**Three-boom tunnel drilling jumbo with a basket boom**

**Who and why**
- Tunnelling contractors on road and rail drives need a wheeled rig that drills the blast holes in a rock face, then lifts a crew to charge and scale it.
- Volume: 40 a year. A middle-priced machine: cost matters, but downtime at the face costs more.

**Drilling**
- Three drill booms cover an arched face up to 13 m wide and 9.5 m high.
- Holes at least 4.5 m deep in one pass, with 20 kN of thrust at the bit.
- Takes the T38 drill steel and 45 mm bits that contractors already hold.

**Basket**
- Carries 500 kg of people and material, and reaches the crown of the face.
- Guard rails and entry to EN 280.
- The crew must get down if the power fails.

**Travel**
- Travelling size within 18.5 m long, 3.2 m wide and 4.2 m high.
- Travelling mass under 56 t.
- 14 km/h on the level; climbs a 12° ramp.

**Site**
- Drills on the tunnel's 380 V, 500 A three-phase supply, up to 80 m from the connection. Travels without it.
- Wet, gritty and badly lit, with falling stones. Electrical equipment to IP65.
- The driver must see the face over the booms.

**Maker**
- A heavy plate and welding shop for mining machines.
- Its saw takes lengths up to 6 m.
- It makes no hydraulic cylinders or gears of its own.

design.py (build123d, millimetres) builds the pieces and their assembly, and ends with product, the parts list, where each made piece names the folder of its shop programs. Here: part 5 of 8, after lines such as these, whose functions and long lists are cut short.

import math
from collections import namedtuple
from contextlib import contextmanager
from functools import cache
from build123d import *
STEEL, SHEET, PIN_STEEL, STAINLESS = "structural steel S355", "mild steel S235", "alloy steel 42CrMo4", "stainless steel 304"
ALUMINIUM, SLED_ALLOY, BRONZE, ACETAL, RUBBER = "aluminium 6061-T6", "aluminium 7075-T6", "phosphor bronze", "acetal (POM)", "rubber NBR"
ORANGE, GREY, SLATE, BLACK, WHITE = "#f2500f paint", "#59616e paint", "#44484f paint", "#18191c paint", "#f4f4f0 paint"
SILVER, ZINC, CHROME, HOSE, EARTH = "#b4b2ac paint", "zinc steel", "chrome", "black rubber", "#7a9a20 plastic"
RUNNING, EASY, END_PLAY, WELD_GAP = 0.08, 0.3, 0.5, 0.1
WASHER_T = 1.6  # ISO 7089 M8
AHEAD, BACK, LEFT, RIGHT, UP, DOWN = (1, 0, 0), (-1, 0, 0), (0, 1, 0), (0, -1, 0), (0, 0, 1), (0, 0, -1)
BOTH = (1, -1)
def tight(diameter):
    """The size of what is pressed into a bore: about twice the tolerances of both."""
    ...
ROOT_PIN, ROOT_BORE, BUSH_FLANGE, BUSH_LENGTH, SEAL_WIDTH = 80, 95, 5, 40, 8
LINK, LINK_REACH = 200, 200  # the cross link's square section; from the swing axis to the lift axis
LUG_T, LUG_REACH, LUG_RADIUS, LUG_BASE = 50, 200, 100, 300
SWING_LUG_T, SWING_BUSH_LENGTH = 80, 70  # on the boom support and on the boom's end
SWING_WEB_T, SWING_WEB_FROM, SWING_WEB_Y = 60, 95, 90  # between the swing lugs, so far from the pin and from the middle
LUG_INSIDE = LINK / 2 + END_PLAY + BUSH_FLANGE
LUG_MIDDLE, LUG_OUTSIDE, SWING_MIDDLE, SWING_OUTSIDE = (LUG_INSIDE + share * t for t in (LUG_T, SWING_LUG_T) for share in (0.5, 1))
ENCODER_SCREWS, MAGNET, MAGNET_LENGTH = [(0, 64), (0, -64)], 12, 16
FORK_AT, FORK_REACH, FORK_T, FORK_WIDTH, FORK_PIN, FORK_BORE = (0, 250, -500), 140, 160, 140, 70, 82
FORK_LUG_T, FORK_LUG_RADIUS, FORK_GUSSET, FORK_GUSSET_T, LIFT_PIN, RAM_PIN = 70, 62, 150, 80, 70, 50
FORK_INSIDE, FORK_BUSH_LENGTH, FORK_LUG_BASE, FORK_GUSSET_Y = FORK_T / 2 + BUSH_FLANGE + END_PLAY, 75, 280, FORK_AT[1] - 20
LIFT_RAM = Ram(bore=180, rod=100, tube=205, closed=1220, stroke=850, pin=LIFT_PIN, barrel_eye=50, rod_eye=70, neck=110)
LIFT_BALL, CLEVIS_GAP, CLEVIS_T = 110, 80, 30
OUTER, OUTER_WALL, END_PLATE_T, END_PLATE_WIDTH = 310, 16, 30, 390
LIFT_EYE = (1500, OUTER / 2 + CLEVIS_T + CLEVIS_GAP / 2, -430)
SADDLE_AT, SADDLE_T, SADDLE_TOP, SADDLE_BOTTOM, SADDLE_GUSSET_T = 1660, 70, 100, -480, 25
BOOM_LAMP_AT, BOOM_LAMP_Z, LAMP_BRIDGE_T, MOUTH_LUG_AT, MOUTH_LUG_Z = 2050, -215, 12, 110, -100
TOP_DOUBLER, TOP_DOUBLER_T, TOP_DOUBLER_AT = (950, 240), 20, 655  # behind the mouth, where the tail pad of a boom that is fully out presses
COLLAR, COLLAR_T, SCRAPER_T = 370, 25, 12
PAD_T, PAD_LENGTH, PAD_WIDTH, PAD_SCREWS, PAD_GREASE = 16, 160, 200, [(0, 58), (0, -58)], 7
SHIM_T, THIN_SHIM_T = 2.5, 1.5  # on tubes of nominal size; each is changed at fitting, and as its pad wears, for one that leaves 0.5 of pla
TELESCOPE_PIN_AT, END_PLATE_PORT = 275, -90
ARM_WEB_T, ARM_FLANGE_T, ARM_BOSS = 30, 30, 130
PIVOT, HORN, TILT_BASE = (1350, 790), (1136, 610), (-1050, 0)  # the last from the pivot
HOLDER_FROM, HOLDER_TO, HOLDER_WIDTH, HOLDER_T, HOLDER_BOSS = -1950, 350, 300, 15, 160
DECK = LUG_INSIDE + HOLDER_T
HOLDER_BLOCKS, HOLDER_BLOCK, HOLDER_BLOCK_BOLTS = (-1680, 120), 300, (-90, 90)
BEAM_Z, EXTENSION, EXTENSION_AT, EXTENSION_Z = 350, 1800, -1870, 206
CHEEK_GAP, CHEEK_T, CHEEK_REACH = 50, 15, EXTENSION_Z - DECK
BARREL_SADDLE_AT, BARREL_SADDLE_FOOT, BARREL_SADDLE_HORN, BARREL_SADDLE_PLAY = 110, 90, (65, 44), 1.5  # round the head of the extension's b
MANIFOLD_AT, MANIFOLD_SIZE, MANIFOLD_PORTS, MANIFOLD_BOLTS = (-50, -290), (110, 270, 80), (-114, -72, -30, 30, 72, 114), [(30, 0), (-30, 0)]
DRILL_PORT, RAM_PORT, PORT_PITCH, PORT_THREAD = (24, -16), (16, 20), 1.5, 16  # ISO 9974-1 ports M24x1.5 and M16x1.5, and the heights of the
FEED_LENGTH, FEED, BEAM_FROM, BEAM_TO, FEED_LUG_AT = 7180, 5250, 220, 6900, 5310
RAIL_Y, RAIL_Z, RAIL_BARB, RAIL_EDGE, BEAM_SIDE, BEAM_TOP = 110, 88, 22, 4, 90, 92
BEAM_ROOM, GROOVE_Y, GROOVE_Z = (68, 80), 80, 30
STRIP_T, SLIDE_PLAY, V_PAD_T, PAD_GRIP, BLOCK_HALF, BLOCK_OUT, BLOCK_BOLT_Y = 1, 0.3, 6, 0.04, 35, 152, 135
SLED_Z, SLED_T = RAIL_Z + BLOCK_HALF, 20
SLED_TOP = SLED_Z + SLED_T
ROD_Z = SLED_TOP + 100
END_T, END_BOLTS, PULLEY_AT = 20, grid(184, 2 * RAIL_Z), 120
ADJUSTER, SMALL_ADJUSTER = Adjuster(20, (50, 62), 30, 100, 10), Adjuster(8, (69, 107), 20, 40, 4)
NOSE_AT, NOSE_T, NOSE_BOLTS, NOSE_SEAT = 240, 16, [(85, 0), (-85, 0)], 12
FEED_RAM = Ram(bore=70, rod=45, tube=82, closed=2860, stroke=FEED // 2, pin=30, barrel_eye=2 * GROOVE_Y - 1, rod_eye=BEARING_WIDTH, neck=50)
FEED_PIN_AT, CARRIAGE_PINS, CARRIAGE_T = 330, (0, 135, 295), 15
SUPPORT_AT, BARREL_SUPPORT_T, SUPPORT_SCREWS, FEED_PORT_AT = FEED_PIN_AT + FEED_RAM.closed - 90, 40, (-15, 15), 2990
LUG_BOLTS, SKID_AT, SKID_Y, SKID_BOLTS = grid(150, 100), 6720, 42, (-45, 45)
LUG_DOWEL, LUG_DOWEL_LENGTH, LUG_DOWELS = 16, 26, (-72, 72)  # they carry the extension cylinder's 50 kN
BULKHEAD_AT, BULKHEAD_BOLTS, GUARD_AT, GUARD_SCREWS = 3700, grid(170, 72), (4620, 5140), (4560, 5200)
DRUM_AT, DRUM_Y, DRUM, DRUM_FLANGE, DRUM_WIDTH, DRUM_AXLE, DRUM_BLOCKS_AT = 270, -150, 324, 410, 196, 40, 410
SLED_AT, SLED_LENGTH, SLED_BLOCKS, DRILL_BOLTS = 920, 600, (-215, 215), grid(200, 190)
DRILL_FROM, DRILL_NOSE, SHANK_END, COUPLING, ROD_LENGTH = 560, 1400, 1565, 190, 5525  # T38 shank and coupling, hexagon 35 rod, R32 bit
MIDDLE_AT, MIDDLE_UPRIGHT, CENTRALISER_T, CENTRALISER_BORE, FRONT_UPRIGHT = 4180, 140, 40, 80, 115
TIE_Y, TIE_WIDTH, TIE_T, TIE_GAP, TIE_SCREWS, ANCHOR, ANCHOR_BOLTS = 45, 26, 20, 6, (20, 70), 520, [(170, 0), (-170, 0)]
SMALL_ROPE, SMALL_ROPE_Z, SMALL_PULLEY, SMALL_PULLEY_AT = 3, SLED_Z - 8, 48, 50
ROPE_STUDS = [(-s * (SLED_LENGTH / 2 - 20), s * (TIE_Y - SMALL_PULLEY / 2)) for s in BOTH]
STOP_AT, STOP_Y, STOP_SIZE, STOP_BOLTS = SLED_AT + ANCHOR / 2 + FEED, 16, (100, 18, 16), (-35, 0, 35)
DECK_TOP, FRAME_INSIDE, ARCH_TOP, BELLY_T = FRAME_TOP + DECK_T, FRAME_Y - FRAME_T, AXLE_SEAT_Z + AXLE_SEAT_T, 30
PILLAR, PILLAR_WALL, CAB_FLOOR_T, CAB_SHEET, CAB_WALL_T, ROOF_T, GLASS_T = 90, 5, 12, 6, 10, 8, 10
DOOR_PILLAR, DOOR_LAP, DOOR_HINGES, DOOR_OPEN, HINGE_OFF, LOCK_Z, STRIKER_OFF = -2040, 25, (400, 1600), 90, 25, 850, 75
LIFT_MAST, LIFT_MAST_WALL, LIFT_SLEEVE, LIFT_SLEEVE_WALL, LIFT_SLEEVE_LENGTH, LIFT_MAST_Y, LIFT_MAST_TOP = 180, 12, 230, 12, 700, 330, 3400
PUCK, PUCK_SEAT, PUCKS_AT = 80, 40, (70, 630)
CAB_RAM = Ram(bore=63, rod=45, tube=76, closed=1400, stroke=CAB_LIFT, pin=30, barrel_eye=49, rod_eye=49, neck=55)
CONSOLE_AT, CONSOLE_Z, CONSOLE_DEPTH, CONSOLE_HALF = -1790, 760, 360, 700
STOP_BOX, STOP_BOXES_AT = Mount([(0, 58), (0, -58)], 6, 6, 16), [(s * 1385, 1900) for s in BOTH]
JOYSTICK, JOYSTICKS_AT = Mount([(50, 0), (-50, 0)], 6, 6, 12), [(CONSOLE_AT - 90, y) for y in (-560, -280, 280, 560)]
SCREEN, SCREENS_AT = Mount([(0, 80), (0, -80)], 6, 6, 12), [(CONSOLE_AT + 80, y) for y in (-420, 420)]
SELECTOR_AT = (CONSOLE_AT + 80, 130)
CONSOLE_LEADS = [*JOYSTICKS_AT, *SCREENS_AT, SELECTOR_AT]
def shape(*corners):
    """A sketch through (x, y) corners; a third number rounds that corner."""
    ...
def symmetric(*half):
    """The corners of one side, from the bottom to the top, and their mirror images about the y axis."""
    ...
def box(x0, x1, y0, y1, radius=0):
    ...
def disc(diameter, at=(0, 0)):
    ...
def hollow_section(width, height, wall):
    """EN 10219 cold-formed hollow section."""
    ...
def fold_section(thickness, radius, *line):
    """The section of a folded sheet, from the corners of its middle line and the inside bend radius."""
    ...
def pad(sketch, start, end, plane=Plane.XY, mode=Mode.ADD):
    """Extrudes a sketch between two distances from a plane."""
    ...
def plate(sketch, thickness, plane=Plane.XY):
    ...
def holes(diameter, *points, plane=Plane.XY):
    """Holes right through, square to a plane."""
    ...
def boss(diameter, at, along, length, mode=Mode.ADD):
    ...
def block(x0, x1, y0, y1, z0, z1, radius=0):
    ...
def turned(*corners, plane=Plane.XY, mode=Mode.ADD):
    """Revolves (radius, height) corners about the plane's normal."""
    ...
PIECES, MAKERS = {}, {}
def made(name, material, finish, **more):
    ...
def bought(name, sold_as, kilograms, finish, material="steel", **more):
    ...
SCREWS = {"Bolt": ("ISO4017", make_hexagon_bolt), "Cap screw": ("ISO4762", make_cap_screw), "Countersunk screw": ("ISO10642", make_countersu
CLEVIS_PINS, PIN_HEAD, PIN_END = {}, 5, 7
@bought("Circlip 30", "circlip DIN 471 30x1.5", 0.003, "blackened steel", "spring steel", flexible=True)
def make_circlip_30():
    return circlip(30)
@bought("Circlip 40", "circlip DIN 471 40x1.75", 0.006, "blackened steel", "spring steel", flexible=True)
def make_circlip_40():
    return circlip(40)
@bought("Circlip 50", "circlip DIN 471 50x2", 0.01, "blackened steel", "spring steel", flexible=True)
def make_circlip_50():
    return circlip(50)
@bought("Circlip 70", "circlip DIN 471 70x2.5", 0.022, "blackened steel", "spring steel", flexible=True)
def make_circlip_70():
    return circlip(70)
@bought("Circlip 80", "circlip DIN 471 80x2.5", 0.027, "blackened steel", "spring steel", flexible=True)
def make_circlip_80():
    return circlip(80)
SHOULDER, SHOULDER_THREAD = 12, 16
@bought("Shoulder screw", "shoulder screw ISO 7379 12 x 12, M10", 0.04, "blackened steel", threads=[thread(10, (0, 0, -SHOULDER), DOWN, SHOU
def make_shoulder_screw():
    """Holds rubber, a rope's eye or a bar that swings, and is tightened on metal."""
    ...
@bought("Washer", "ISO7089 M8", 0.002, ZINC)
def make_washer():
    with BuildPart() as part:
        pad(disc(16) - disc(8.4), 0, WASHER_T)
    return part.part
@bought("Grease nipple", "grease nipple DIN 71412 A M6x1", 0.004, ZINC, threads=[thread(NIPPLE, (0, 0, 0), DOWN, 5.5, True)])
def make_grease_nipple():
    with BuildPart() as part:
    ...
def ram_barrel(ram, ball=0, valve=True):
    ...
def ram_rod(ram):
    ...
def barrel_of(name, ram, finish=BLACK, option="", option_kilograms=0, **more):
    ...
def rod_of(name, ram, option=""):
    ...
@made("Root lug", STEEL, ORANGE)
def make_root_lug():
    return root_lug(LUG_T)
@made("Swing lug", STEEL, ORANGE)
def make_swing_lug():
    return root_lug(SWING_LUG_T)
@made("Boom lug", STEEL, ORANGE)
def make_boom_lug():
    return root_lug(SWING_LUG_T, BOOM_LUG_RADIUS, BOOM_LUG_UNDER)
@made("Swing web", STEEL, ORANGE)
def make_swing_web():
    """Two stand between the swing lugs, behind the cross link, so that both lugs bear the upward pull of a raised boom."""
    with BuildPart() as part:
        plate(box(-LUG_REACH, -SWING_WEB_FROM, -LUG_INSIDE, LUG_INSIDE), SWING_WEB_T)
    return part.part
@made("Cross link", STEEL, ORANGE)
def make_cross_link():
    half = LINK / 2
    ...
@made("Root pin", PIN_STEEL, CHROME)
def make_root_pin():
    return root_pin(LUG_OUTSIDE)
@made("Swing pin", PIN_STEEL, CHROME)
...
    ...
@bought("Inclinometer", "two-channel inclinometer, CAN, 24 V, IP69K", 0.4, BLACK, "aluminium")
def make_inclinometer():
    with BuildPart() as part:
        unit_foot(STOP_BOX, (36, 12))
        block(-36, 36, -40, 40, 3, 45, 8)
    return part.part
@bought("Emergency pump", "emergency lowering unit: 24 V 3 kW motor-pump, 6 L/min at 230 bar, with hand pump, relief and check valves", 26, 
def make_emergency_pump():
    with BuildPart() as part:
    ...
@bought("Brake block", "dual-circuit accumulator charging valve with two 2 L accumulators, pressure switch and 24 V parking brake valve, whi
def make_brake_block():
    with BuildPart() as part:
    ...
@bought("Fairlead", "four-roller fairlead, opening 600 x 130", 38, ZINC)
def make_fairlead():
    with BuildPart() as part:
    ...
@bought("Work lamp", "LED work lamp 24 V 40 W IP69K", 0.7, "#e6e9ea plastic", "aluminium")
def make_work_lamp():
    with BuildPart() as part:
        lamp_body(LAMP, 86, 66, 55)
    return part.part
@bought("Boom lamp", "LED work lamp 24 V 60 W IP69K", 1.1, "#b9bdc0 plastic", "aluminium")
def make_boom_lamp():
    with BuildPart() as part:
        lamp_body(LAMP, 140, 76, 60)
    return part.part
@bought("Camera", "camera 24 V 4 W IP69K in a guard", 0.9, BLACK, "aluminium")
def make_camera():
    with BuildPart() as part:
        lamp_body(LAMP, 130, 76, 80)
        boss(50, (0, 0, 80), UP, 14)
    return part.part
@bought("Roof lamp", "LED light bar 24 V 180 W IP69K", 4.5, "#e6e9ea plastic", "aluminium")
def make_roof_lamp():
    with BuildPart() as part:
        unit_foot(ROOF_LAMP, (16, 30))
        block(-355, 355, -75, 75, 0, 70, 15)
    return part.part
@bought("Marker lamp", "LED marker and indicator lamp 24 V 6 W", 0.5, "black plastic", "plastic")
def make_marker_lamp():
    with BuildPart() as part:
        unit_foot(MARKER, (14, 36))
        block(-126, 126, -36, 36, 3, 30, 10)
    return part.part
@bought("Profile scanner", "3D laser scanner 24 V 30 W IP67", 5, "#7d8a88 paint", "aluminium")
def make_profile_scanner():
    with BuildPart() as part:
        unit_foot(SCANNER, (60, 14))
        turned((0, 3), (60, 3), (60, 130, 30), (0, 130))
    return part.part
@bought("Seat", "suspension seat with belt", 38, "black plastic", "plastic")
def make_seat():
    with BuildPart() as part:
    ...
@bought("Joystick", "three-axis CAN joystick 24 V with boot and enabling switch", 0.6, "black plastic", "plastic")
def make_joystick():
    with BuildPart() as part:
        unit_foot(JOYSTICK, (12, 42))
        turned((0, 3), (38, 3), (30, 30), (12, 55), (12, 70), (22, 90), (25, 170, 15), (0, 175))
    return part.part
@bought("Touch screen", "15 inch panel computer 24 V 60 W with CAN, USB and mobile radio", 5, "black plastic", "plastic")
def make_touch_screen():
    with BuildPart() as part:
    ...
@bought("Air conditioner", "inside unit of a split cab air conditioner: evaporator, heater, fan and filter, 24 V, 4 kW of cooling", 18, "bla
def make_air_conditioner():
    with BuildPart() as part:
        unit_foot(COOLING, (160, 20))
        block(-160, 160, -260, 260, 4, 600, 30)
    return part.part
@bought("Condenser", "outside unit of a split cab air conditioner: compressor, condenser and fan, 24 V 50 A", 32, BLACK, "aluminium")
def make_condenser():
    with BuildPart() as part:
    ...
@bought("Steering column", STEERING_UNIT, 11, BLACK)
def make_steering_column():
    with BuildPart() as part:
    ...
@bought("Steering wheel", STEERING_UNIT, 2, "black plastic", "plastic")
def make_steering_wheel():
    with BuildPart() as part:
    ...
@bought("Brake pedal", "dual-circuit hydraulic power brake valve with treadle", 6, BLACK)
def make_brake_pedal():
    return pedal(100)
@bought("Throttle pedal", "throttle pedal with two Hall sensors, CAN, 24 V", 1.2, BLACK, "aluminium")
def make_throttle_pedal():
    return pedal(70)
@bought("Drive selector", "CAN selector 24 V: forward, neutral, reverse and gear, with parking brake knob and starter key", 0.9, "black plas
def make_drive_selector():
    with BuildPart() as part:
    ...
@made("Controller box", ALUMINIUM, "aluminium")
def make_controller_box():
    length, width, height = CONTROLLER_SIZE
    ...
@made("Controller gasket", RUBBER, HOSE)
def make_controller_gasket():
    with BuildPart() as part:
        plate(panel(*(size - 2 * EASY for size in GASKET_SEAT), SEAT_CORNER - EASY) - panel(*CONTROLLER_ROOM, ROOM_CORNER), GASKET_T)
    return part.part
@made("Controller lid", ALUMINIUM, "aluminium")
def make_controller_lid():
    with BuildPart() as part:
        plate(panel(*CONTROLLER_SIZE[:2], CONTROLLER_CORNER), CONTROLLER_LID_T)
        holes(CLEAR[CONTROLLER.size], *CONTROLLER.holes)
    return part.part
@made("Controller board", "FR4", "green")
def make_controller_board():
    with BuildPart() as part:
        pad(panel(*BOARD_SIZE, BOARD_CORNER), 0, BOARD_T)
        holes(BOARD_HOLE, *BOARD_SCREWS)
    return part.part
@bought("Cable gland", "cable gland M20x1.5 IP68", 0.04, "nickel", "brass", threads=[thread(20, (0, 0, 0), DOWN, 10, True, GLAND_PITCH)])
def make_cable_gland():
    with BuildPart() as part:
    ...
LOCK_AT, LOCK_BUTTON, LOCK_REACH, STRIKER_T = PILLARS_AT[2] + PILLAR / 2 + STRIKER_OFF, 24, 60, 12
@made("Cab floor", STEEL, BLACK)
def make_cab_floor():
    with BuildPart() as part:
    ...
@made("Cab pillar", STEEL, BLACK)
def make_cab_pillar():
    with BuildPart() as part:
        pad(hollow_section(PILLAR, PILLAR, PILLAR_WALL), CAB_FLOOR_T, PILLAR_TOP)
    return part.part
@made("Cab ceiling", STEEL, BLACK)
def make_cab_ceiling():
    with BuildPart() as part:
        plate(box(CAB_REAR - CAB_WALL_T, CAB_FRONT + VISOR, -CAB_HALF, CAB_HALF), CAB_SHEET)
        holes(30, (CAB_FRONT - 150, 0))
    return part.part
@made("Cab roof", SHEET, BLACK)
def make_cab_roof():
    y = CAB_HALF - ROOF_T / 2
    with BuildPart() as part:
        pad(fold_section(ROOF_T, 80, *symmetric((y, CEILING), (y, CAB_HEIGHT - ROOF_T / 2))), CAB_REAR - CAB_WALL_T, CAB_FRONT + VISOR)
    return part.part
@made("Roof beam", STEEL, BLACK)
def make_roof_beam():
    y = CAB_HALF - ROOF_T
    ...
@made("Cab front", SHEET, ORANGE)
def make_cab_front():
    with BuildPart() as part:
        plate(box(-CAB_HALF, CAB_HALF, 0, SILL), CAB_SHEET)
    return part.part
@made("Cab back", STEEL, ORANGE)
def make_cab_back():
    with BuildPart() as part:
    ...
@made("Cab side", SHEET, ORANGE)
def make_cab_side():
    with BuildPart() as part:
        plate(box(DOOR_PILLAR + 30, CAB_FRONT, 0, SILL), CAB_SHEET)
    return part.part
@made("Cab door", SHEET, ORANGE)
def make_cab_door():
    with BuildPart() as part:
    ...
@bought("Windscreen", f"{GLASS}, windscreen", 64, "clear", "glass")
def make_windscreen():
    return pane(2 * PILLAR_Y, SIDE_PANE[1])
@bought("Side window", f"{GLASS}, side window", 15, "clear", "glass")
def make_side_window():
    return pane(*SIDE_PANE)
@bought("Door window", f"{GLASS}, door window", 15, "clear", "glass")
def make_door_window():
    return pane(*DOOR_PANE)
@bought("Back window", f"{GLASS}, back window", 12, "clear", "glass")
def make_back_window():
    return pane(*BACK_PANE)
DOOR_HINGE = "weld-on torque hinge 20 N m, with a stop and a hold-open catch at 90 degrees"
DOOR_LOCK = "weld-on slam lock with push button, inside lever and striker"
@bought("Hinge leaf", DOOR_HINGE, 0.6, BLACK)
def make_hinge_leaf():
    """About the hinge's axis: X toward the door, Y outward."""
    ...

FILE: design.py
@bought("Hinge arm", DOOR_HINGE, 0.6, BLACK)
def make_hinge_arm():
    door = CAB_SHEET - HINGE_OFF
    with BuildPart() as part:
        pad(disc(28) + shape((-22, -6), (30, -6), (30, door), (100, door), (100, door + 8), (44, 6), (-22, 6)) - disc(14.1), 0, 50)
    return part.part


@bought("Door lock", DOOR_LOCK, 1.1, BLACK)
def make_door_lock():
    """On the inside of the door, about its button: Z outward."""
    with BuildPart() as part:
        block(-LOCK_REACH, 50, -45, 45, -35, 0, 6)
        boss(LOCK_BUTTON, (0, 0, 0), UP, CAB_SHEET + 10)
        block(-10, 110, -10, 10, -55, -35, 4)
    return part.part


@bought("Door striker", DOOR_LOCK, 0.3, BLACK)
def make_door_striker():
    with BuildPart() as part:
        block(-STRIKER_OFF, STRIKER_T - STRIKER_OFF, -40, 40, -50, -12)
    return part.part


@bought("Door handle", "weld-on bow handle 180", 0.5, BLACK)
def make_door_handle():
    with BuildPart() as part:
        plate(box(-90, 90, 0, 55, 6) - box(-70, 70, -10, 40, 6), 22)
    return part.part


@made("Console", SHEET, BLACK)
def make_console():
    """Its Z runs along the rig, its X across."""
    y = CONSOLE_HALF - CAB_SHEET / 2
    with BuildPart() as part:
        plate(fold_section(CAB_SHEET, 30, *symmetric((y, CAB_FLOOR_T), (y, CONSOLE_Z - CAB_SHEET / 2))), CONSOLE_DEPTH)
        points = mount_points(JOYSTICK, *JOYSTICKS_AT, SELECTOR_AT) + mount_points(SCREEN, *SCREENS_AT) + mount_points(STOP_BOX, (CONSOLE_AT, 0))
        holes(6, *((y, x - CONSOLE_AT) for x, y in points), plane=Plane.XZ)
        holes(16, *((y, x - CONSOLE_AT) for x, y in CONSOLE_LEADS), plane=Plane.XZ)
        holes(50, (0, 0), plane=Plane.XZ)
    return part.part

@made("Lift mast", STEEL, BLACK)
def make_lift_mast():
    with BuildPart() as part:
        pad(hollow_section(LIFT_MAST, LIFT_MAST, LIFT_MAST_WALL), DECK_TOP, LIFT_MAST_TOP)
    return part.part


@made("Lift sleeve", STEEL, ORANGE)
def make_lift_sleeve():
    with BuildPart() as part:
        pad(hollow_section(LIFT_SLEEVE, LIFT_SLEEVE, LIFT_SLEEVE_WALL), 0, LIFT_SLEEVE_LENGTH)
        for plane in (Plane.XZ, Plane.YZ):
            holes(PUCK_SEAT, *((0, z) for z in PUCKS_AT), plane=plane)
    return part.part


@made("Slide puck", ACETAL, "black plastic")
def make_slide_puck():
    """Faced at fitting to leave 0.5 on its mast."""
    r, b, high, deep = PUCK / 2, tight(PUCK_SEAT) / 2, (LIFT_SLEEVE - LIFT_MAST) / 2 - LIFT_SLEEVE_WALL - END_PLAY, LIFT_SLEEVE_WALL - 1
    with BuildPart() as part:
        turned((0, -deep), (b - 1, -deep), (b, 1 - deep), (b, 0), (r, 0), (r, high - 3), (r - 3, high), (0, high))
    return part.part


@barrel_of("Cab cylinder", CAB_RAM)
def make_cab_cylinder_barrel():
    return ram_barrel(CAB_RAM, valve=False)


@rod_of("Cab cylinder", CAB_RAM)
def make_cab_cylinder_rod():
    return ram_rod(CAB_RAM)


# ================================================================ placing, joining and the order of assembly
COPIES, BODIES, JOINS, STEPS = {}, {}, [], [[]]
JOINTS, LOOPS, COUPLES, STOPS, DRIVES, CABLES, TOOLS, FLOWS = [], [], [], [], [], [], [], []
VEHICLE = Rot(0, 0, -90)


def flat(x, y, z, turn=0):
    """A plate lying level, or a part standing upright."""
    return Pos(x, y, z) * Rot(0, 0, turn)


def side(x, y, z, turn=0):
    """A plate standing lengthwise: its sketch's y is up."""
    return Pos(x, y, z) * Rot(90, 0, 0) * Rot(0, 0, turn)


def across(x, y, z, turn=0):
    """A plate standing crosswise, or a tube that runs forward: its sketch's x is to the left."""
    return Pos(x, y, z) * Plane.YZ.location * Rot(0, 0, turn)


def facing(at, z_way, x_way=None):
    return Plane(at, x_dir=x_way, z_dir=z_way).location

@cache
def mirror_axis(name):
    """Which of its own axes a piece is symmetric along, so that the same piece serves a left and a right boom."""
    solid = MAKERS[name]()
    centre, bounds = solid.center(CenterOf.MASS), solid.bounding_box()
    return min((2, 1, 0), key=lambda k: round(abs(tuple(centre)[k]) + abs(tuple(bounds.center())[k]), 4))


def screw(kind, size, length):
    """Lists a standard screw. Bolts and countersunk screws are 10.9, cap screws 12.9; all go in with thread locker."""
    name, (standard, maker) = f"{kind} M{size}x{length}", SCREWS[kind]
    if name not in PIECES:
        PIECES[name], MAKERS[name] = {"bought": f"{standard} M{size}x{length}"}, cache(lambda: maker(size, length))
    return name


def numbers(vector):
    return [round(v, 12) for v in vector]


@contextmanager
def built_aside(name, link, way, travel=None):
    """What is put in this block is built on a bench, and then goes in as one."""
    STEPS.append([])
    yield
    steps = STEPS.pop()
    STEPS[-1].append({"group": name, "steps": steps})
    link.step(["@" + name], way, travel)


class Link:
    """A body with its own frame. With hand -1 all that is put on it is mirrored about the boom's root."""

    def __init__(self, body, root, frame=Location(), hand=1):
        self.body, self.root, self.frame, self.hand = body, root, frame, hand
        BODIES.setdefault(body, [])

    def moved(self, frame, body=None):
        return Link(body or self.body, self.root, self.frame * frame, self.hand)

    def at(self, *point):
        x, y, z = (self.frame * Pos(*point)).position
        return (self.root * Pos(x, self.hand * y, z)).position

    def way(self, way):
        return (self.at(*way) - self.at(0, 0, 0)).normalized()

    def step(self, copies, way, travel=None):
        """One step of the order. way: where they come from, or a list of moves from their place outward."""
        if isinstance(way, list):
            STEPS[-1].append({"put": list(copies), "path": [numbers(self.at(*move) - self.at(0, 0, 0)) for move in way]})
        else:
            STEPS[-1].append({"put": list(copies), "from": numbers(self.way(way)), "travel": round(travel or 60)})

    def place(self, name, place, **joins):
        """One more copy of a piece, with its joins to earlier copies: weld=[...], press=[...]."""
        plane = Plane(place)
        x_way, z_way = self.way(plane.x_dir), self.way(plane.z_dir)
        if self.hand < 0:
            x_way, z_way = {0: (-x_way, z_way), 1: (x_way, z_way), 2: (x_way, -z_way)}[mirror_axis(name)]
        COPIES.setdefault(name, []).append(facing(self.at(*plane.origin), z_way, x_way))
        copy = f"{name}-{len(COPIES[name])}"
        BODIES[self.body].append(copy)
        JOINS.extend([copy, other, kind] for kind, others in joins.items() for other in others)
        return copy

    def put(self, name, place, way=None, travel=None, **joins):
        """Places a copy as a step of its own. It comes from way, or along its own Z."""
        copy = self.place(name, place, **joins)
        self.step([copy], way or Plane(place).z_dir, travel)
        return copy

    def screws(self, kind, size, length, way, points, aside=None):
        return self.fasten(screw(kind, size, length), length, way, points, aside)

    def fasten(self, name, length, way, points, aside=None):
        """Screws with their heads toward way. aside: where they come from if there is no room in line."""
        copies = [self.place(name, facing(point, way)) for point in points]
        self.step(copies, [Vector(way) * (length + 2), aside] if aside else way, length + 2)
        return copies

    def fasten_round(self, name, length, way, points, aside=150):
        """Screws on all sides of something that runs along X: each comes in from its own side."""
        for out in (UP, DOWN, LEFT, RIGHT):
            near = [p for p in points if Vector(p).dot(Vector(out)) == max(abs(p[1]), abs(p[2]))]
            if near:
                self.fasten(name, length, way, near, Vector(out) * aside)

    def mount(self, name, mount, place, way=None, travel=None, aside=None):
        """A unit that stands on its XY plane, with the screws through its foot."""
        copy = self.put(name, place, way, travel)
        self.screws("Bolt" if mount.size > 8 else "Cap screw", mount.size, mount.length, Plane(place).z_dir, [(place * Pos(x, y, mount.foot)).position for x, y in mount.holes], aside)
        return copy

    def grease(self, at, way):
        return self.put("Grease nipple", facing(at, way), travel=8)

    def pin(self, name, middle, way, aside=None):
        """A clevis pin, its grip centred on a point and its head toward way, and its circlip. aside: where it comes from if there is no room in line."""
        size, grip = CLEVIS_PINS[name]
        way = Vector(way)
        pin = self.put(name, facing(Vector(middle) + way * (grip / 2), way), [way * (grip + 50), aside] if aside else way, grip + 30)
        self.put(f"Circlip {size}", facing(Vector(middle) - way * (grip / 2 + END_PLAY + 0.05), -way), travel=20, snap=[pin])
        return pin

    def joint(self, name, kind, on, axis, limits=None, now=0, at=(0, 0, 0), **more):
        """This link moves on another. limits and now count from the joint's own zero."""
        way = self.way(axis) * (self.hand if kind == "hinge" else 1)
        reach = {"range": [round(v - now, 3) for v in limits]} if limits else {}
        JOINTS.append({"name": name, "type": kind, "on": on.body, "moves": self.body, "at": numbers(self.at(*at)), "axis": numbers(way), **reach, **more})
        return name

    def via(self, point, way):
        """A point that a hose or cable passes."""
        return [self.body, numbers(self.at(*point)), numbers(self.way(way))]


def drive(joint, by, rated, peak, speed, **more):
    DRIVES.append({"joint": joint, "by": list(by[:2]), "rated": rated, "peak": peak, "speed": speed, "brake": True, **more})


def cable(diameter, *through, finish=HOSE):
    CABLES.append({"d": diameter, "finish": finish, "through": list(through)})


def end_stops(joint, limits, now, between):
    STOPS.extend({"joint": joint, "at": round(v - now, 3), "between": list(between[:2])} for v in limits)


def ram_in_line(name, ram, fixed, moving, eye_at, along, pins, out, way, travel=None):
    """A cylinder that drives a slide directly: the barrel on one link and the rod on the next, out by so much."""
    barrel_place = facing(eye_at, pins, along)
    rod_link = Link(moving.body, fixed.root, fixed.frame, fixed.hand)
    copies = [fixed.place(f"{name} barrel", barrel_place), rod_link.place(f"{name} rod", barrel_place * Pos(ram.closed + out, 0, 0))]
    fixed.step(copies, way, travel)
    return copies


def ram_between(title, name, ram, base, eye_at, target, target_at, pins, way, travel=None):
    """A cylinder that swings on a pin of one link and pushes on a pin of another."""
    start, end = Vector(eye_at), (base.frame.inverse() * target.frame * Pos(*target_at)).position
    length = (end - start).length
    barrel = base.moved(facing(start, pins, end - start), f"{title} barrel")
    rod = barrel.moved(Pos(length, 0, 0), f"{title} rod")
    copies = [barrel.place(f"{name} barrel", Location()), rod.place(f"{name} rod", Location())]
    base.step(copies, way, travel)
    barrel.joint(f"{title} pin", "hinge", base, UP, (-45, 45))
    rod.joint(f"{title} stroke", "slide", barrel, AHEAD, (0, ram.stroke), length - ram.closed)
    LOOPS.append({"between": [rod.body, target.body], "at": numbers(rod.at(0, 0, 0)), "axis": numbers(rod.way(UP))})
    return copies + [barrel]


def last(name):
    return f"{name}-{len(COPIES[name])}"


def copies(name):
    return [place * MAKERS[name]() for place in COPIES[name]]


# ================================================================ fitting a boom's root
def fit_bushes(link, centre, axis, seats, aside, nipple, name="Root bush", length=BUSH_LENGTH):
    """Two flanged bushes from the inside, and a lip seal behind each. nipple: from the axis to where each is greased."""
    for s, seat in zip(BOTH, seats):
        out = Vector(axis) * s
        link.put(name, facing(Vector(centre) + out * LUG_INSIDE, -out), [out * -(length + 5), Vector(aside) * 400], press=[seat])
        link.put("Lip seal", facing(Vector(centre) + out * (LUG_INSIDE + length + 0.5), out), travel=15, press=[seat])
        link.grease(Vector(centre) + out * (LUG_INSIDE + length / 2 + 5) + Vector(nipple), Vector(nipple).normalized())


def fit_root_pin(link, centre, axis, lock, seat, length, aside=None, name="Root pin", outside=LUG_OUTSIDE):
    """The pin is locked in the inner part by a bolt, and turns in the bushes of the outer one."""
    link.put(name, facing(centre, axis, lock), travel=2 * outside + 2)
    link.screws("Bolt", 16, length, lock, [Vector(centre) + Vector(lock) * seat], aside)


def fit_magnet(link, centre, axis, outside=LUG_OUTSIDE):
    link.put("Encoder magnet", facing(Vector(centre) + Vector(axis) * (outside - END_PLAY), axis), travel=MAGNET_LENGTH + 2)


def fit_encoder(link, centre, axis, plug, outside=LUG_OUTSIDE):
    place = facing(Vector(centre) + Vector(axis) * outside, axis, plug)
    link.put("Angle encoder", place, travel=20)
    link.screws("Cap screw", 8, 20, axis, [(place * Pos(x, y, 8)).position for x, y in ENCODER_SCREWS])


def weld_root_lugs(root, support):
    """On the boom support: two lugs for the cross link and two for each cardan fork."""
    x, y, z = FORK_AT
    for s in BOTH:
        for level in (-1, 1):
            gusset = root.put("Fork gusset", facing((x, s * FORK_GUSSET_Y, z + level * (FORK_INSIDE + FORK_LUG_T)), (0, level, 0), AHEAD), AHEAD, 30, weld=[support])
            root.put("Fork lug", facing((x, s * y, z + level * (FORK_INSIDE + FORK_LUG_T / 2)), (0, 0, s), BACK), AHEAD, 30, weld=[support, gusset])
    lugs = [root.put("Swing lug", flat(0, 0, s * SWING_MIDDLE, 180), AHEAD, 30, weld=[support]) for s in BOTH]
    for s in BOTH:
        root.put("Swing web", side(0, s * SWING_WEB_Y, 0), AHEAD, LUG_REACH + LUG_RADIUS, weld=[support, *lugs])
    return lugs


def weld_outer_boom(boom, tube_name, length):
    """The weldment that all four booms begin with. Gives the tube, the two ears and the two gussets."""
    tube = boom.put(tube_name, across(0, 0, 0), UP)
    end = boom.put("Boom end plate", across(LUG_REACH + END_PLATE_T / 2, 0, 0), BACK, weld=[tube])
    ears = [boom.put("Boom lug", side(0, s * SWING_MIDDLE, 0), BACK, weld=[end]) for s in BOTH]
    saddle = boom.put("Saddle", across(SADDLE_AT + SADDLE_T / 2, 0, 0), DOWN, weld=[tube])
    gussets = [boom.put("Saddle gusset", side(SADDLE_AT + SADDLE_T, s * (OUTER + SADDLE_GUSSET_T) / 2, 0), (0, s, 0), weld=[tube, saddle]) for s in BOTH]
    for s in BOTH:
        for k in (-1, 1):
            boom.put("Clevis plate", side(LIFT_EYE[0], s * (LIFT_EYE[1] + k * (CLEVIS_GAP + CLEVIS_T) / 2), LIFT_EYE[2]), DOWN, weld=[saddle])
        boom.put("Root doubler", side(TELESCOPE_PIN_AT + 70, s * (OUTER / 2 + 5), 0), (0, s, 0), weld=[tube])
    boom.put("Mouth collar", across(length - COLLAR_T / 2, 0, 0), AHEAD, weld=[tube])
    boom.put("Top doubler", flat(length - TOP_DOUBLER_AT, 0, (OUTER + TOP_DOUBLER_T) / 2), weld=[tube])
    boom.put("Mouth lug", flat(length - MOUTH_LUG_AT, -OUTER / 2 - 50, MOUTH_LUG_Z) * Rot(180, 0, 0), RIGHT, weld=[tube])
    return tube, ears, gussets


def hang_boom(title, root, link, boom, swing_limits, swing, lift_limits, lift, speed):
    """Pins the boom to its cross link, and fits the two cylinders that swing and lift it."""
    fit_root_pin(link, (LINK_REACH, 0, 0), LEFT, UP, LINK / 2, 90, (-60, 0, 170), "Swing pin", SWING_OUTSIDE)
    fit_magnet(link, (LINK_REACH, 0, 0), RIGHT, SWING_OUTSIDE)
    fit_encoder(boom, (0, 0, 0), RIGHT, AHEAD, SWING_OUTSIDE)
    link.joint(f"{title} swing", "hinge", root, UP, swing_limits, swing)
    boom.joint(f"{title} lift", "hinge", link, RIGHT, lift_limits, lift)
    rams = []
    for s, which in zip(BOTH, "ab"):
        name = f"{title} cylinder {which}"
        pivot = Vector(FORK_AT[0], s * FORK_AT[1], FORK_AT[2])
        ball_at = (LIFT_EYE[0], s * LIFT_EYE[1], LIFT_EYE[2])
        span = (boom.frame * Pos(*ball_at)).position - pivot
        heading, ahead = math.degrees(math.atan2(span.Y, span.X)), math.hypot(span.X, span.Y) - FORK_REACH
        slope, length = math.degrees(math.atan2(span.Z, ahead)), math.hypot(ahead, span.Z)
        fork = root.moved(flat(*pivot, heading), f"{name} fork")
        rod = fork.moved(Pos(FORK_REACH, 0, 0) * Rot(0, -slope, 0), f"{name} rod")
        barrel = rod.moved(Pos(length, 0, 0), f"{name} barrel")
        with built_aside(f"{name} fork", fork, AHEAD, 130):
            body = fork.put("Cardan fork", facing((0, 0, 0), (0, 0, s), AHEAD))
            for level in BOTH:
                fork.put("Fork bush", facing((0, 0, level * FORK_T / 2), (0, 0, level)), travel=FORK_BUSH_LENGTH + 5, press=[body])
            fork.grease((0, s * FORK_WIDTH / 2, 0), (0, s, 0))
        root.pin("Fork pin", pivot, UP)
        ram = [barrel.place("Lift cylinder barrel", side(0, 0, 0, 180)), rod.place("Lift cylinder rod", side(0, 0, 0, 180)), boom.place("Lift cylinder ball", side(*ball_at))]
        boom.step(ram, (math.sin(math.radians(slope - lift)), 0, -math.cos(math.radians(slope - lift))), 200)
        fork.pin("Lift cylinder pin", (FORK_REACH, 0, 0), (0, s, 0))
        boom.pin("Lift cylinder pin", ball_at, (0, s, 0))
        fork.joint(f"{name} swivel", "hinge", root, UP, (-55, 55), heading)
        rod.joint(f"{name} pin", "hinge", fork, RIGHT, (-31, 65), slope)
        barrel.joint(f"{name} stroke", "slide", rod, AHEAD, (0, LIFT_RAM.stroke), length - LIFT_RAM.closed)
        LOOPS.append({"between": [barrel.body, boom.body], "type": "ball", "at": numbers(boom.at(*ball_at)), "axis": numbers(boom.way(LEFT))})
        rams.append(ram + [barrel, length])
    # Both cylinders share both axes. With the boom level, swung out 40 degrees and its weight held, 585 kN at 230 bar leave 150 kN m to swing it.
    # At 65 degrees the lift gives 240 kN m and needs 85.
    drive(f"{title} lift", rams[0], 250000, 275000, speed, **{"with": f"{title} swing"})
    drive(f"{title} swing", rams[1], 135000, 150000, speed, **{"with": f"{title} lift"})
    return rams


def fit_cross_link(root, link, lugs):
    fit_bushes(root, (0, 0, 0), UP, lugs, AHEAD, (LUG_RADIUS, 0, 0), "Swing bush", SWING_BUSH_LENGTH)
    link.put("Cross link", Location(), AHEAD, 230)
    fit_root_pin(link, (0, 0, 0), UP, LEFT, LINK / 2, 90, None, "Swing pin", SWING_OUTSIDE)
    fit_magnet(link, (0, 0, 0), UP, SWING_OUTSIDE)
    fit_encoder(root, (0, 0, 0), UP, BACK, SWING_OUTSIDE)


SHIMS = {SHIM_T: "Pad shim", THIN_SHIM_T: "Thin pad shim"}


def fit_tail_pads(link, name, thickness, shim, tube, tail, size, length):
    """Four wear pads, each on its shim, round the tail of an inner tube."""
    at, seat = tail + PAD_LENGTH / 2 + 5, tube / 2 + shim
    for turn in range(0, 360, 90):
        face = link.moved(Rot(turn, 0, 0))
        face.put(SHIMS[shim], flat(at, 0, seat - shim / 2))
        face.put(name, flat(at, 0, seat + thickness / 2))
        face.screws("Countersunk screw", size, length, UP, [(at, y, seat + thickness - 2) for _, y in PAD_SCREWS], (-300, 0, 0))


def fit_mouth_pads(link, name, thickness, shim, tube, wall, mouth, size, length):
    """Four wear pads and their shims, pushed into the mouth of an outer tube. The small bolts have washers, which keep their ends inside the thin pads."""
    at, seat, way_in = mouth - PAD_LENGTH / 2 - 10, tube / 2 - wall - shim, [(PAD_LENGTH + 30, 0, 0), (0, 0, 40), (0, 400, 0)]
    for turn in range(0, 360, 90):
        face = link.moved(Rot(turn, 0, 0))
        face.put(SHIMS[shim], flat(at, 0, seat + shim / 2), way_in)
        face.put(name, flat(at, 0, seat - thickness / 2), way_in)
        if size == 8:
            face.step([face.place("Washer", flat(at, y, tube / 2)) for _, y in PAD_SCREWS], UP, 10)
        heads = [(at, y, tube / 2 + WASHER_T * (size == 8)) for _, y in PAD_SCREWS]
        if turn == 180:  # past a cylinder under the boom
            for head in heads:
                face.screws("Bolt", size, length, UP, [head], (0, 4 * head[1], 0))
        else:
            face.screws("Bolt", size, length, UP, heads, (-300, 0, 0) if turn else None)
        face.grease((at, 0, tube / 2), UP)


def fit_barrel_shoe(link, name, ram, eye_at, screws, way):
    """Against the back of the flange on a barrel."""
    seat = eye_at + barrel_flange_at(ram)
    link.put(name, facing((seat, 0, 0), BACK, RIGHT), way)
    link.fasten("Shoulder screw", SHOULDER + SHOULDER_THREAD, BACK, [(seat - SHOULDER, y, z) for y, z in screws])


def fit_slide_blocks(link, kind, places, z):
    """V blocks with their pads, pushed on to the rails from both sides."""
    for x in places:
        for s in BOTH:
            place = facing((x, s * RAIL_Y, z), (s, 0, 0), (0, s, 0))
            with built_aside(f"{kind} slide block {len(COPIES.get(f'{kind} slide block', [])) + 1}", link, (0, s, 0), 40):
                body = link.put(f"{kind} slide block", place)
                link.put(f"{kind} slide pad", place, press=[body])
                link.put("Pad dowel", facing((x, s * (BLOCK_OUT - PAD_DOWEL_LENGTH), z), (0, s, 0)), travel=PAD_DOWEL_LENGTH + 2, press=[body])


# ================================================================ a feed
def fit_sheave(wheel, name, carrier, way, **joins):
    """carrier: the link of its pin, on which the bearing's inner ring stands still."""
    with built_aside(wheel.body, wheel, way):
        rim = wheel.put(name, side(0, 0, 0))
        wheel.step([wheel.place("Sheave bearing outer ring", side(0, 0, 0), press=[rim]), wheel.moved(Location(), carrier.body).place("Sheave bearing inner ring", side(0, 0, 0), **joins)], RIGHT)
    wheel.joint(wheel.body, "hinge", carrier, LEFT)


def fit_adjuster(title, end, adjuster, names):
    with built_aside(title, end, [(adjuster.length - adjuster.out + 2, 0, 0), (0, 200, 0)]):
        end.put(names[0], across(END_T + adjuster.out, *adjuster.at))
        end.put(names[1], across(END_T, *adjuster.at), BACK, adjuster.length)


def fit_centraliser_bush(link, place, upright):
    bush = link.put("Centraliser bush", place, travel=CENTRALISER_T + 12, press=[upright])
    link.put(f"Circlip {CENTRALISER_BORE}", place * facing((0, 0, -CENTRALISER_T / 2 - END_PLAY - 0.05), DOWN), travel=10, snap=[bush])


def fit_beam_end(title, feed, place, front):
    end = feed.moved(place)
    with built_aside(title, end, AHEAD, 60):
        with built_aside(f"{title} weldment", end, UP):
            base = end.put("Beam end plate", across(END_T / 2, 0, 0))
            cheeks = [end.put("Pulley cheek", side(0, s * (SHEAVE_GAP + CHEEK_T) / 2, 0), AHEAD, weld=[base]) for s in BOTH]
            if front:
                end.put("Nose plate", across(NOSE_AT + NOSE_T / 2, 0, 0), weld=cheeks)
                seat = end.put("Centraliser seat", flat(FRONT_UPRIGHT, 0, 116), weld=cheeks)
                upright = end.put("Front centraliser", across(FRONT_UPRIGHT, 0, ROD_Z), UP, weld=[seat])
        pulley = end.moved(Pos(PULLEY_AT, 0, PULLEY_Z), f"{title} pulley")
        fit_sheave(pulley, "End pulley", feed, DOWN)
        end.pin("Pulley pin", (PULLEY_AT, 0, PULLEY_Z), LEFT)
        fit_adjuster(f"{title} small adjuster", end, SMALL_ADJUSTER, ("Small rope adjuster", "Small lock nut"))
        if front:
            fit_centraliser_bush(end, facing((FRONT_UPRIGHT, 0, ROD_Z), BACK), upright)
            fit_adjuster(f"{title} adjuster", end, ADJUSTER, ("Rope adjuster", "Lock nut"))
            end.put("Nose pad", across(NOSE_AT + NOSE_T, 0, 0))
            end.fasten("Shoulder screw", SHOULDER + SHOULDER_THREAD, AHEAD, [(NOSE_AT + NOSE_T + NOSE_SEAT, y, z) for y, z in NOSE_BOLTS])
    end.screws("Cap screw", 12, 45, AHEAD, [(END_T, y, z) for y, z in END_BOLTS])


def fit_beam(title, feed, sled):
    """The beam with its rail strips, the cylinder and sheave carriage inside, and its fittings."""
    with built_aside(f"{title} beam", feed, UP):
        rear = feed.put("Rear beam", across(0, 0, 0), UP)
        front = feed.put("Front beam", across(0, 0, 0), AHEAD, 50, weld=[rear])
    for s in BOTH:
        for z in (RAIL_Z, -RAIL_Z):
            feed.put("Rail strip", facing(((BEAM_FROM + BEAM_TO) / 2, s * RAIL_Y, z), (s, 0, 0), (0, s, 0)), (0, s, 0), 2 * RAIL_BARB, snap=[rear, front])
    carriage = feed.moved(Pos(FEED_PIN_AT + FEED_RAM.closed + FEED_RAM.stroke, 0, 0), f"{title} carriage")
    with built_aside(f"{title} feed cylinder", feed, BACK, BEAM_TO - 700):
        ram = ram_in_line("Feed cylinder", FEED_RAM, feed, carriage, (FEED_PIN_AT, 0, 0), AHEAD, LEFT, FEED_RAM.stroke, UP)
        feed.put("Barrel support", across(SUPPORT_AT, 0, 0), AHEAD, FEED_RAM.stroke + 200)
        y = (SHEAVE_GAP + CARRIAGE_T) / 2
        first = carriage.put("Carriage plate", side(0, y, 0), LEFT)
        pins = [carriage.put("Carriage pin", side(x, 0, 0), LEFT, press=[first]) for x in CARRIAGE_PINS]
        for x, pin, which in zip(CARRIAGE_PINS[1:], pins[1:], ("return", "feed")):
            fit_sheave(carriage.moved(Pos(x, 0, 0), f"{title} {which} sheave"), "Carriage sheave", carriage, RIGHT, press=[pin])
        carriage.put("Carriage plate", side(0, -y, 0), RIGHT, press=pins)
        for x, pin in zip(CARRIAGE_PINS, pins):
            for way in (LEFT, RIGHT):
                carriage.put("Carriage shoe", facing((x, 0, 0), way), press=[pin])
    feed.pin("Feed cylinder pin", (FEED_PIN_AT, 0, 0), LEFT)
    for s in BOTH:
        feed.screws("Cap screw", 12, 30, (0, s, 0), [(SUPPORT_AT, s * BEAM_SIDE, z) for z in SUPPORT_SCREWS])
    carriage.joint(carriage.body, "slide", feed, BACK, (0, FEED_RAM.stroke))
    end_stops(carriage.body, (0, FEED_RAM.stroke), 0, ram)
    fit_beam_end(f"{title} tail", feed, flat(BEAM_FROM, 0, 0, 180), False)
    fit_beam_end(f"{title} nose", feed, flat(BEAM_TO, 0, 0), True)
    with built_aside(f"{title} feed lug", feed, DOWN):
        base = feed.put("Feed lug plate", flat(FEED_LUG_AT, 0, -BEAM_TOP - 6))
        for s in BOTH:
            feed.put("Feed lug cheek", side(FEED_LUG_AT, s * (CHEEK_GAP + CHEEK_T) / 2, EXTENSION_Z - BEAM_Z), DOWN, weld=[base])
    feed.screws("Cap screw", 12, 25, DOWN, [(FEED_LUG_AT + x, y, -BEAM_TOP - 12) for x, y in LUG_BOLTS])
    for x in LUG_DOWELS:
        feed.put("Lug dowel", facing((FEED_LUG_AT + x, 0, -BEAM_ROOM[1]), DOWN), travel=LUG_DOWEL_LENGTH + 2, press=[base, front])
    for s in BOTH:
        feed.put("Beam skid", flat(SKID_AT, s * SKID_Y, -BEAM_TOP - 10), DOWN)
        feed.screws("Bolt", 10, 30, DOWN, [(SKID_AT + x, s * SKID_Y, -BEAM_TOP - 20) for x in SKID_BOLTS])
    with built_aside(f"{title} bulkhead", feed, RIGHT):
        foot = feed.put("Bulkhead foot", side(BULKHEAD_AT, -BEAM_SIDE - 6, 0))
        wall = feed.put("Hose bulkhead", across(BULKHEAD_AT, 0, 0), RIGHT, weld=[foot])
        feed.put("Bulkhead guard", across(BULKHEAD_AT, HOSE_LINE - 58, 56), RIGHT, weld=[wall])
    for s in BOTH:
        feed.screws("Cap screw", 10, 30, RIGHT, [(BULKHEAD_AT + x, -BEAM_SIDE - 12, z) for x, z in BULKHEAD_BOLTS if s * x > 0], (s * 200, 0, 0))
    feed.put("Sled stop", flat(STOP_AT + STOP_SIZE[0] / 2, STOP_Y, BEAM_TOP + STOP_SIZE[2] / 2))
    feed.screws("Cap screw", 8, 30, UP, [(STOP_AT + STOP_SIZE[0] / 2 + x, STOP_Y, BEAM_TOP + STOP_SIZE[2]) for x in STOP_BOLTS])
    with built_aside(f"{title} guard", feed, RIGHT):
        foot = feed.put("Guard foot", side(0, -BEAM_SIDE - 6, 0))
        feed.put("Guard bow", flat(0, -BEAM_SIDE, 0), RIGHT, weld=[foot])
    feed.screws("Cap screw", 8, 20, RIGHT, [(x, -BEAM_SIDE - 12, 0) for x in GUARD_SCREWS])
    return ram, carriage


def fit_drill(title, feed, sled):
    """What runs on the upper rails: the drill on its sled, and at half its speed the hose drum and the middle centraliser."""
    half = feed.moved(Location(), f"{title} drum sled")
    half.put("Tie bar", flat(0, TIE_Y, SLED_Z - TIE_GAP - TIE_T / 2), UP, 60)
    for x in (DRUM_BLOCKS_AT + sum(TIE_SCREWS) / 2, MIDDLE_AT - sum(TIE_SCREWS) / 2):
        half.put("Tie spacer", flat(x, TIE_Y, SLED_Z - TIE_GAP / 2), UP, 60)
    for at, which in zip(SMALL_PULLEYS, ("drum", "centraliser")):
        wheel = half.moved(Pos(*at, SMALL_ROPE_Z), f"{title} {which} pulley")
        half.step([half.place("Rope pulley hub", flat(*at, SLED_Z)), wheel.place("Rope pulley wheel", Location())], UP, 60)
        wheel.joint(wheel.body, "hinge", half, UP)
    fit_slide_blocks(half, "Sled", (DRUM_BLOCKS_AT, MIDDLE_AT), RAIL_Z)
    with built_aside(f"{title} drum sled", half, UP, 100):
        base = half.put("Drum sled", flat(DRUM_BLOCKS_AT, 0, SLED_Z + SLED_T / 2))
        half.put("Drum axle", flat(DRUM_AT, DRUM_Y, SLED_TOP), weld=[base])
    with built_aside(f"{title} middle centraliser", half, UP, 100):
        base = half.put("Centraliser sled", flat(MIDDLE_AT, 0, SLED_Z + SLED_T / 2))
        upright = half.put("Middle centraliser", across(MIDDLE_AT + MIDDLE_UPRIGHT, 0, ROD_Z), UP, weld=[base])
        fit_centraliser_bush(half, across(MIDDLE_AT + MIDDLE_UPRIGHT, 0, ROD_Z), upright)
    half.screws("Bolt", 12, 40, UP, [(x, y, SLED_TOP) for x, y in block_bolts(DRUM_BLOCKS_AT, MIDDLE_AT) + TIE_BOLTS + SMALL_PULLEYS])
    drum = half.moved(Pos(DRUM_AT, DRUM_Y, SLED_TOP + DRUM_FOOT - 2), f"{title} hose drum")
    with built_aside(drum.body, drum, UP, DRUM_HEIGHT + 20):
        hub = drum.put("Drum hub", Location())
        lower = drum.put("Drum flange", flat(0, 0, 6 + DRUM_FLANGE_T / 2), DOWN, weld=[hub])
        barrel = drum.put("Drum barrel", flat(0, 0, 6 + DRUM_FLANGE_T), weld=[lower])
        drum.put("Drum flange", flat(0, 0, DRUM_HEIGHT - 6 - DRUM_FLANGE_T / 2), weld=[hub, barrel])
        drum.put("Drum bush", Location(), DOWN, press=[hub])
        drum.put("Drum bush", flat(0, 0, DRUM_HEIGHT - 40), press=[hub])
    top = SLED_TOP + DRUM_FOOT - 2 + DRUM_HEIGHT + END_PLAY
    half.put("Drum cap", flat(DRUM_AT, DRUM_Y, top + 4))
    half.screws("Bolt", 12, 30, UP, [(DRUM_AT, DRUM_Y, top + 8)])
    drum.joint(drum.body, "hinge", half, UP)
    half.joint(half.body, "slide", feed, AHEAD, (0, FEED / 2))

    sled.put("Rope anchor", flat(SLED_AT, 0, SLED_Z - 12.5), UP, 60)
    fit_slide_blocks(sled, "Sled", [SLED_AT + x for x in SLED_BLOCKS], RAIL_Z)
    with built_aside(f"{title} drill sled", sled, UP, 60):
        sled.put("Drill sled", flat(SLED_AT, 0, SLED_Z + SLED_T / 2))
        sled.fasten("Shoulder screw", SHOULDER + SHOULDER_THREAD, DOWN, [(SLED_AT + x, y, SLED_Z - SHOULDER) for x, y in ROPE_STUDS])
    sled.screws("Bolt", 12, 40, UP, [(SLED_AT + x, y, SLED_TOP) for x, y in block_bolts(*SLED_BLOCKS) + ANCHOR_BOLTS])
    string = sled.moved(Pos(0, 0, ROD_Z), f"{title} drill string")
    drill = [sled.place("Rock drill", flat(0, 0, ROD_Z)), string.place("Drill shank", Location())]
    sled.step(drill, UP, 150)
    sled.screws("Bolt", 16, 50, UP, [(SLED_AT + x, y, SLED_TOP + 30) for x, y in DRILL_BOLTS])
    string.put("Coupling sleeve", Location(), AHEAD, COUPLING / 2 + 5)
    string.put("Drill rod", Location(), AHEAD, ROD_LENGTH)
    bit = string.put("Button bit", Location(), AHEAD, 60)
    string.joint(f"{title} rotation", "hinge", sled, AHEAD, at=(DRILL_NOSE - 80, 0, 0))
    drive(f"{title} rotation", drill, 700, 780, 1500, brake=False)
    TOOLS.append({"on": bit, "at": numbers(string.at(ROD_END + 50, 0, 0)), "payload_kg": 0})
    return half


# ================================================================ a drill boom
Pose = namedtuple("Pose", "swing lift telescope roll feed_swing feed_extension")


def fit_holder(title, arm, holder):
    with built_aside(f"{title} holder", holder, LEFT, 400):
        with built_aside(f"{title} holder weldment", holder, UP):
            deck = holder.put("Holder deck", flat(0, 0, DECK - HOLDER_T / 2))
            top = holder.put("Holder boss", flat(0, 0, LUG_INSIDE), weld=[deck])
            rib = holder.put("Holder rib", side(0, 20 - HOLDER_WIDTH / 2, 0), DOWN, weld=[deck])
            belly = holder.put("Holder belly", Location(), DOWN, weld=[rib])
            bottom = holder.put("Holder boss", facing((0, 0, -LUG_INSIDE), DOWN, AHEAD), weld=[belly])
            holder.put("Holder side", side(0, HOLDER_WIDTH / 2 + 6, 0), LEFT, weld=[deck, belly])
            holder.put("Manifold bracket", flat(*MANIFOLD_AT, HOLDER_T / 2 - DECK), RIGHT, weld=[belly])
            for s in BOTH:
                holder.put("Cylinder cheek", side(EXTENSION_AT, s * (CHEEK_GAP + CHEEK_T) / 2, EXTENSION_Z), UP, weld=[deck])
            holder.put("Barrel saddle", across(BARREL_SADDLE_AT, 0, EXTENSION_Z), UP, weld=[deck])
            for s in BOTH:
                for x in HOLDER_BLOCKS:
                    holder.put("Pedestal", side(x, s * BLOCK_BOLT_Y, DECK), UP, weld=[deck])
        fit_bushes(holder, (0, 0, 0), UP, (top, bottom), RIGHT, (HOLDER_BOSS / 2, 0, 0))
        holder.put("Hose manifold", flat(*MANIFOLD_AT, -DECK - MANIFOLD_SIZE[2] / 2), DOWN)
        holder.screws("Bolt", 12, 90, DOWN, [(MANIFOLD_AT[0] + x, MANIFOLD_AT[1] + y, -DECK - MANIFOLD_SIZE[2]) for x, y in MANIFOLD_BOLTS])
    inlet, outlet = (numbers(holder.at(MANIFOLD_AT[0] + s * (MANIFOLD_SIZE[0] / 2 - 2), MANIFOLD_AT[1] + MANIFOLD_PORTS[0], DRILL_PORT[1] - DECK - MANIFOLD_SIZE[2] / 2)) for s in BOTH)
    FLOWS.append({"of": "oil", "bar": 230, "in": inlet, "out": outlet, "bore": 19})  # to the drill's percussion
    fit_root_pin(arm, (*PIVOT, 0), DOWN, AHEAD, ARM_BOSS / 2, 55)
    fit_magnet(arm, (*PIVOT, 0), DOWN)
    fit_encoder(holder, (0, 0, 0), DOWN, BACK)
    holder.pin("Tilt base pin", (*TILT_BASE, 0), DOWN)
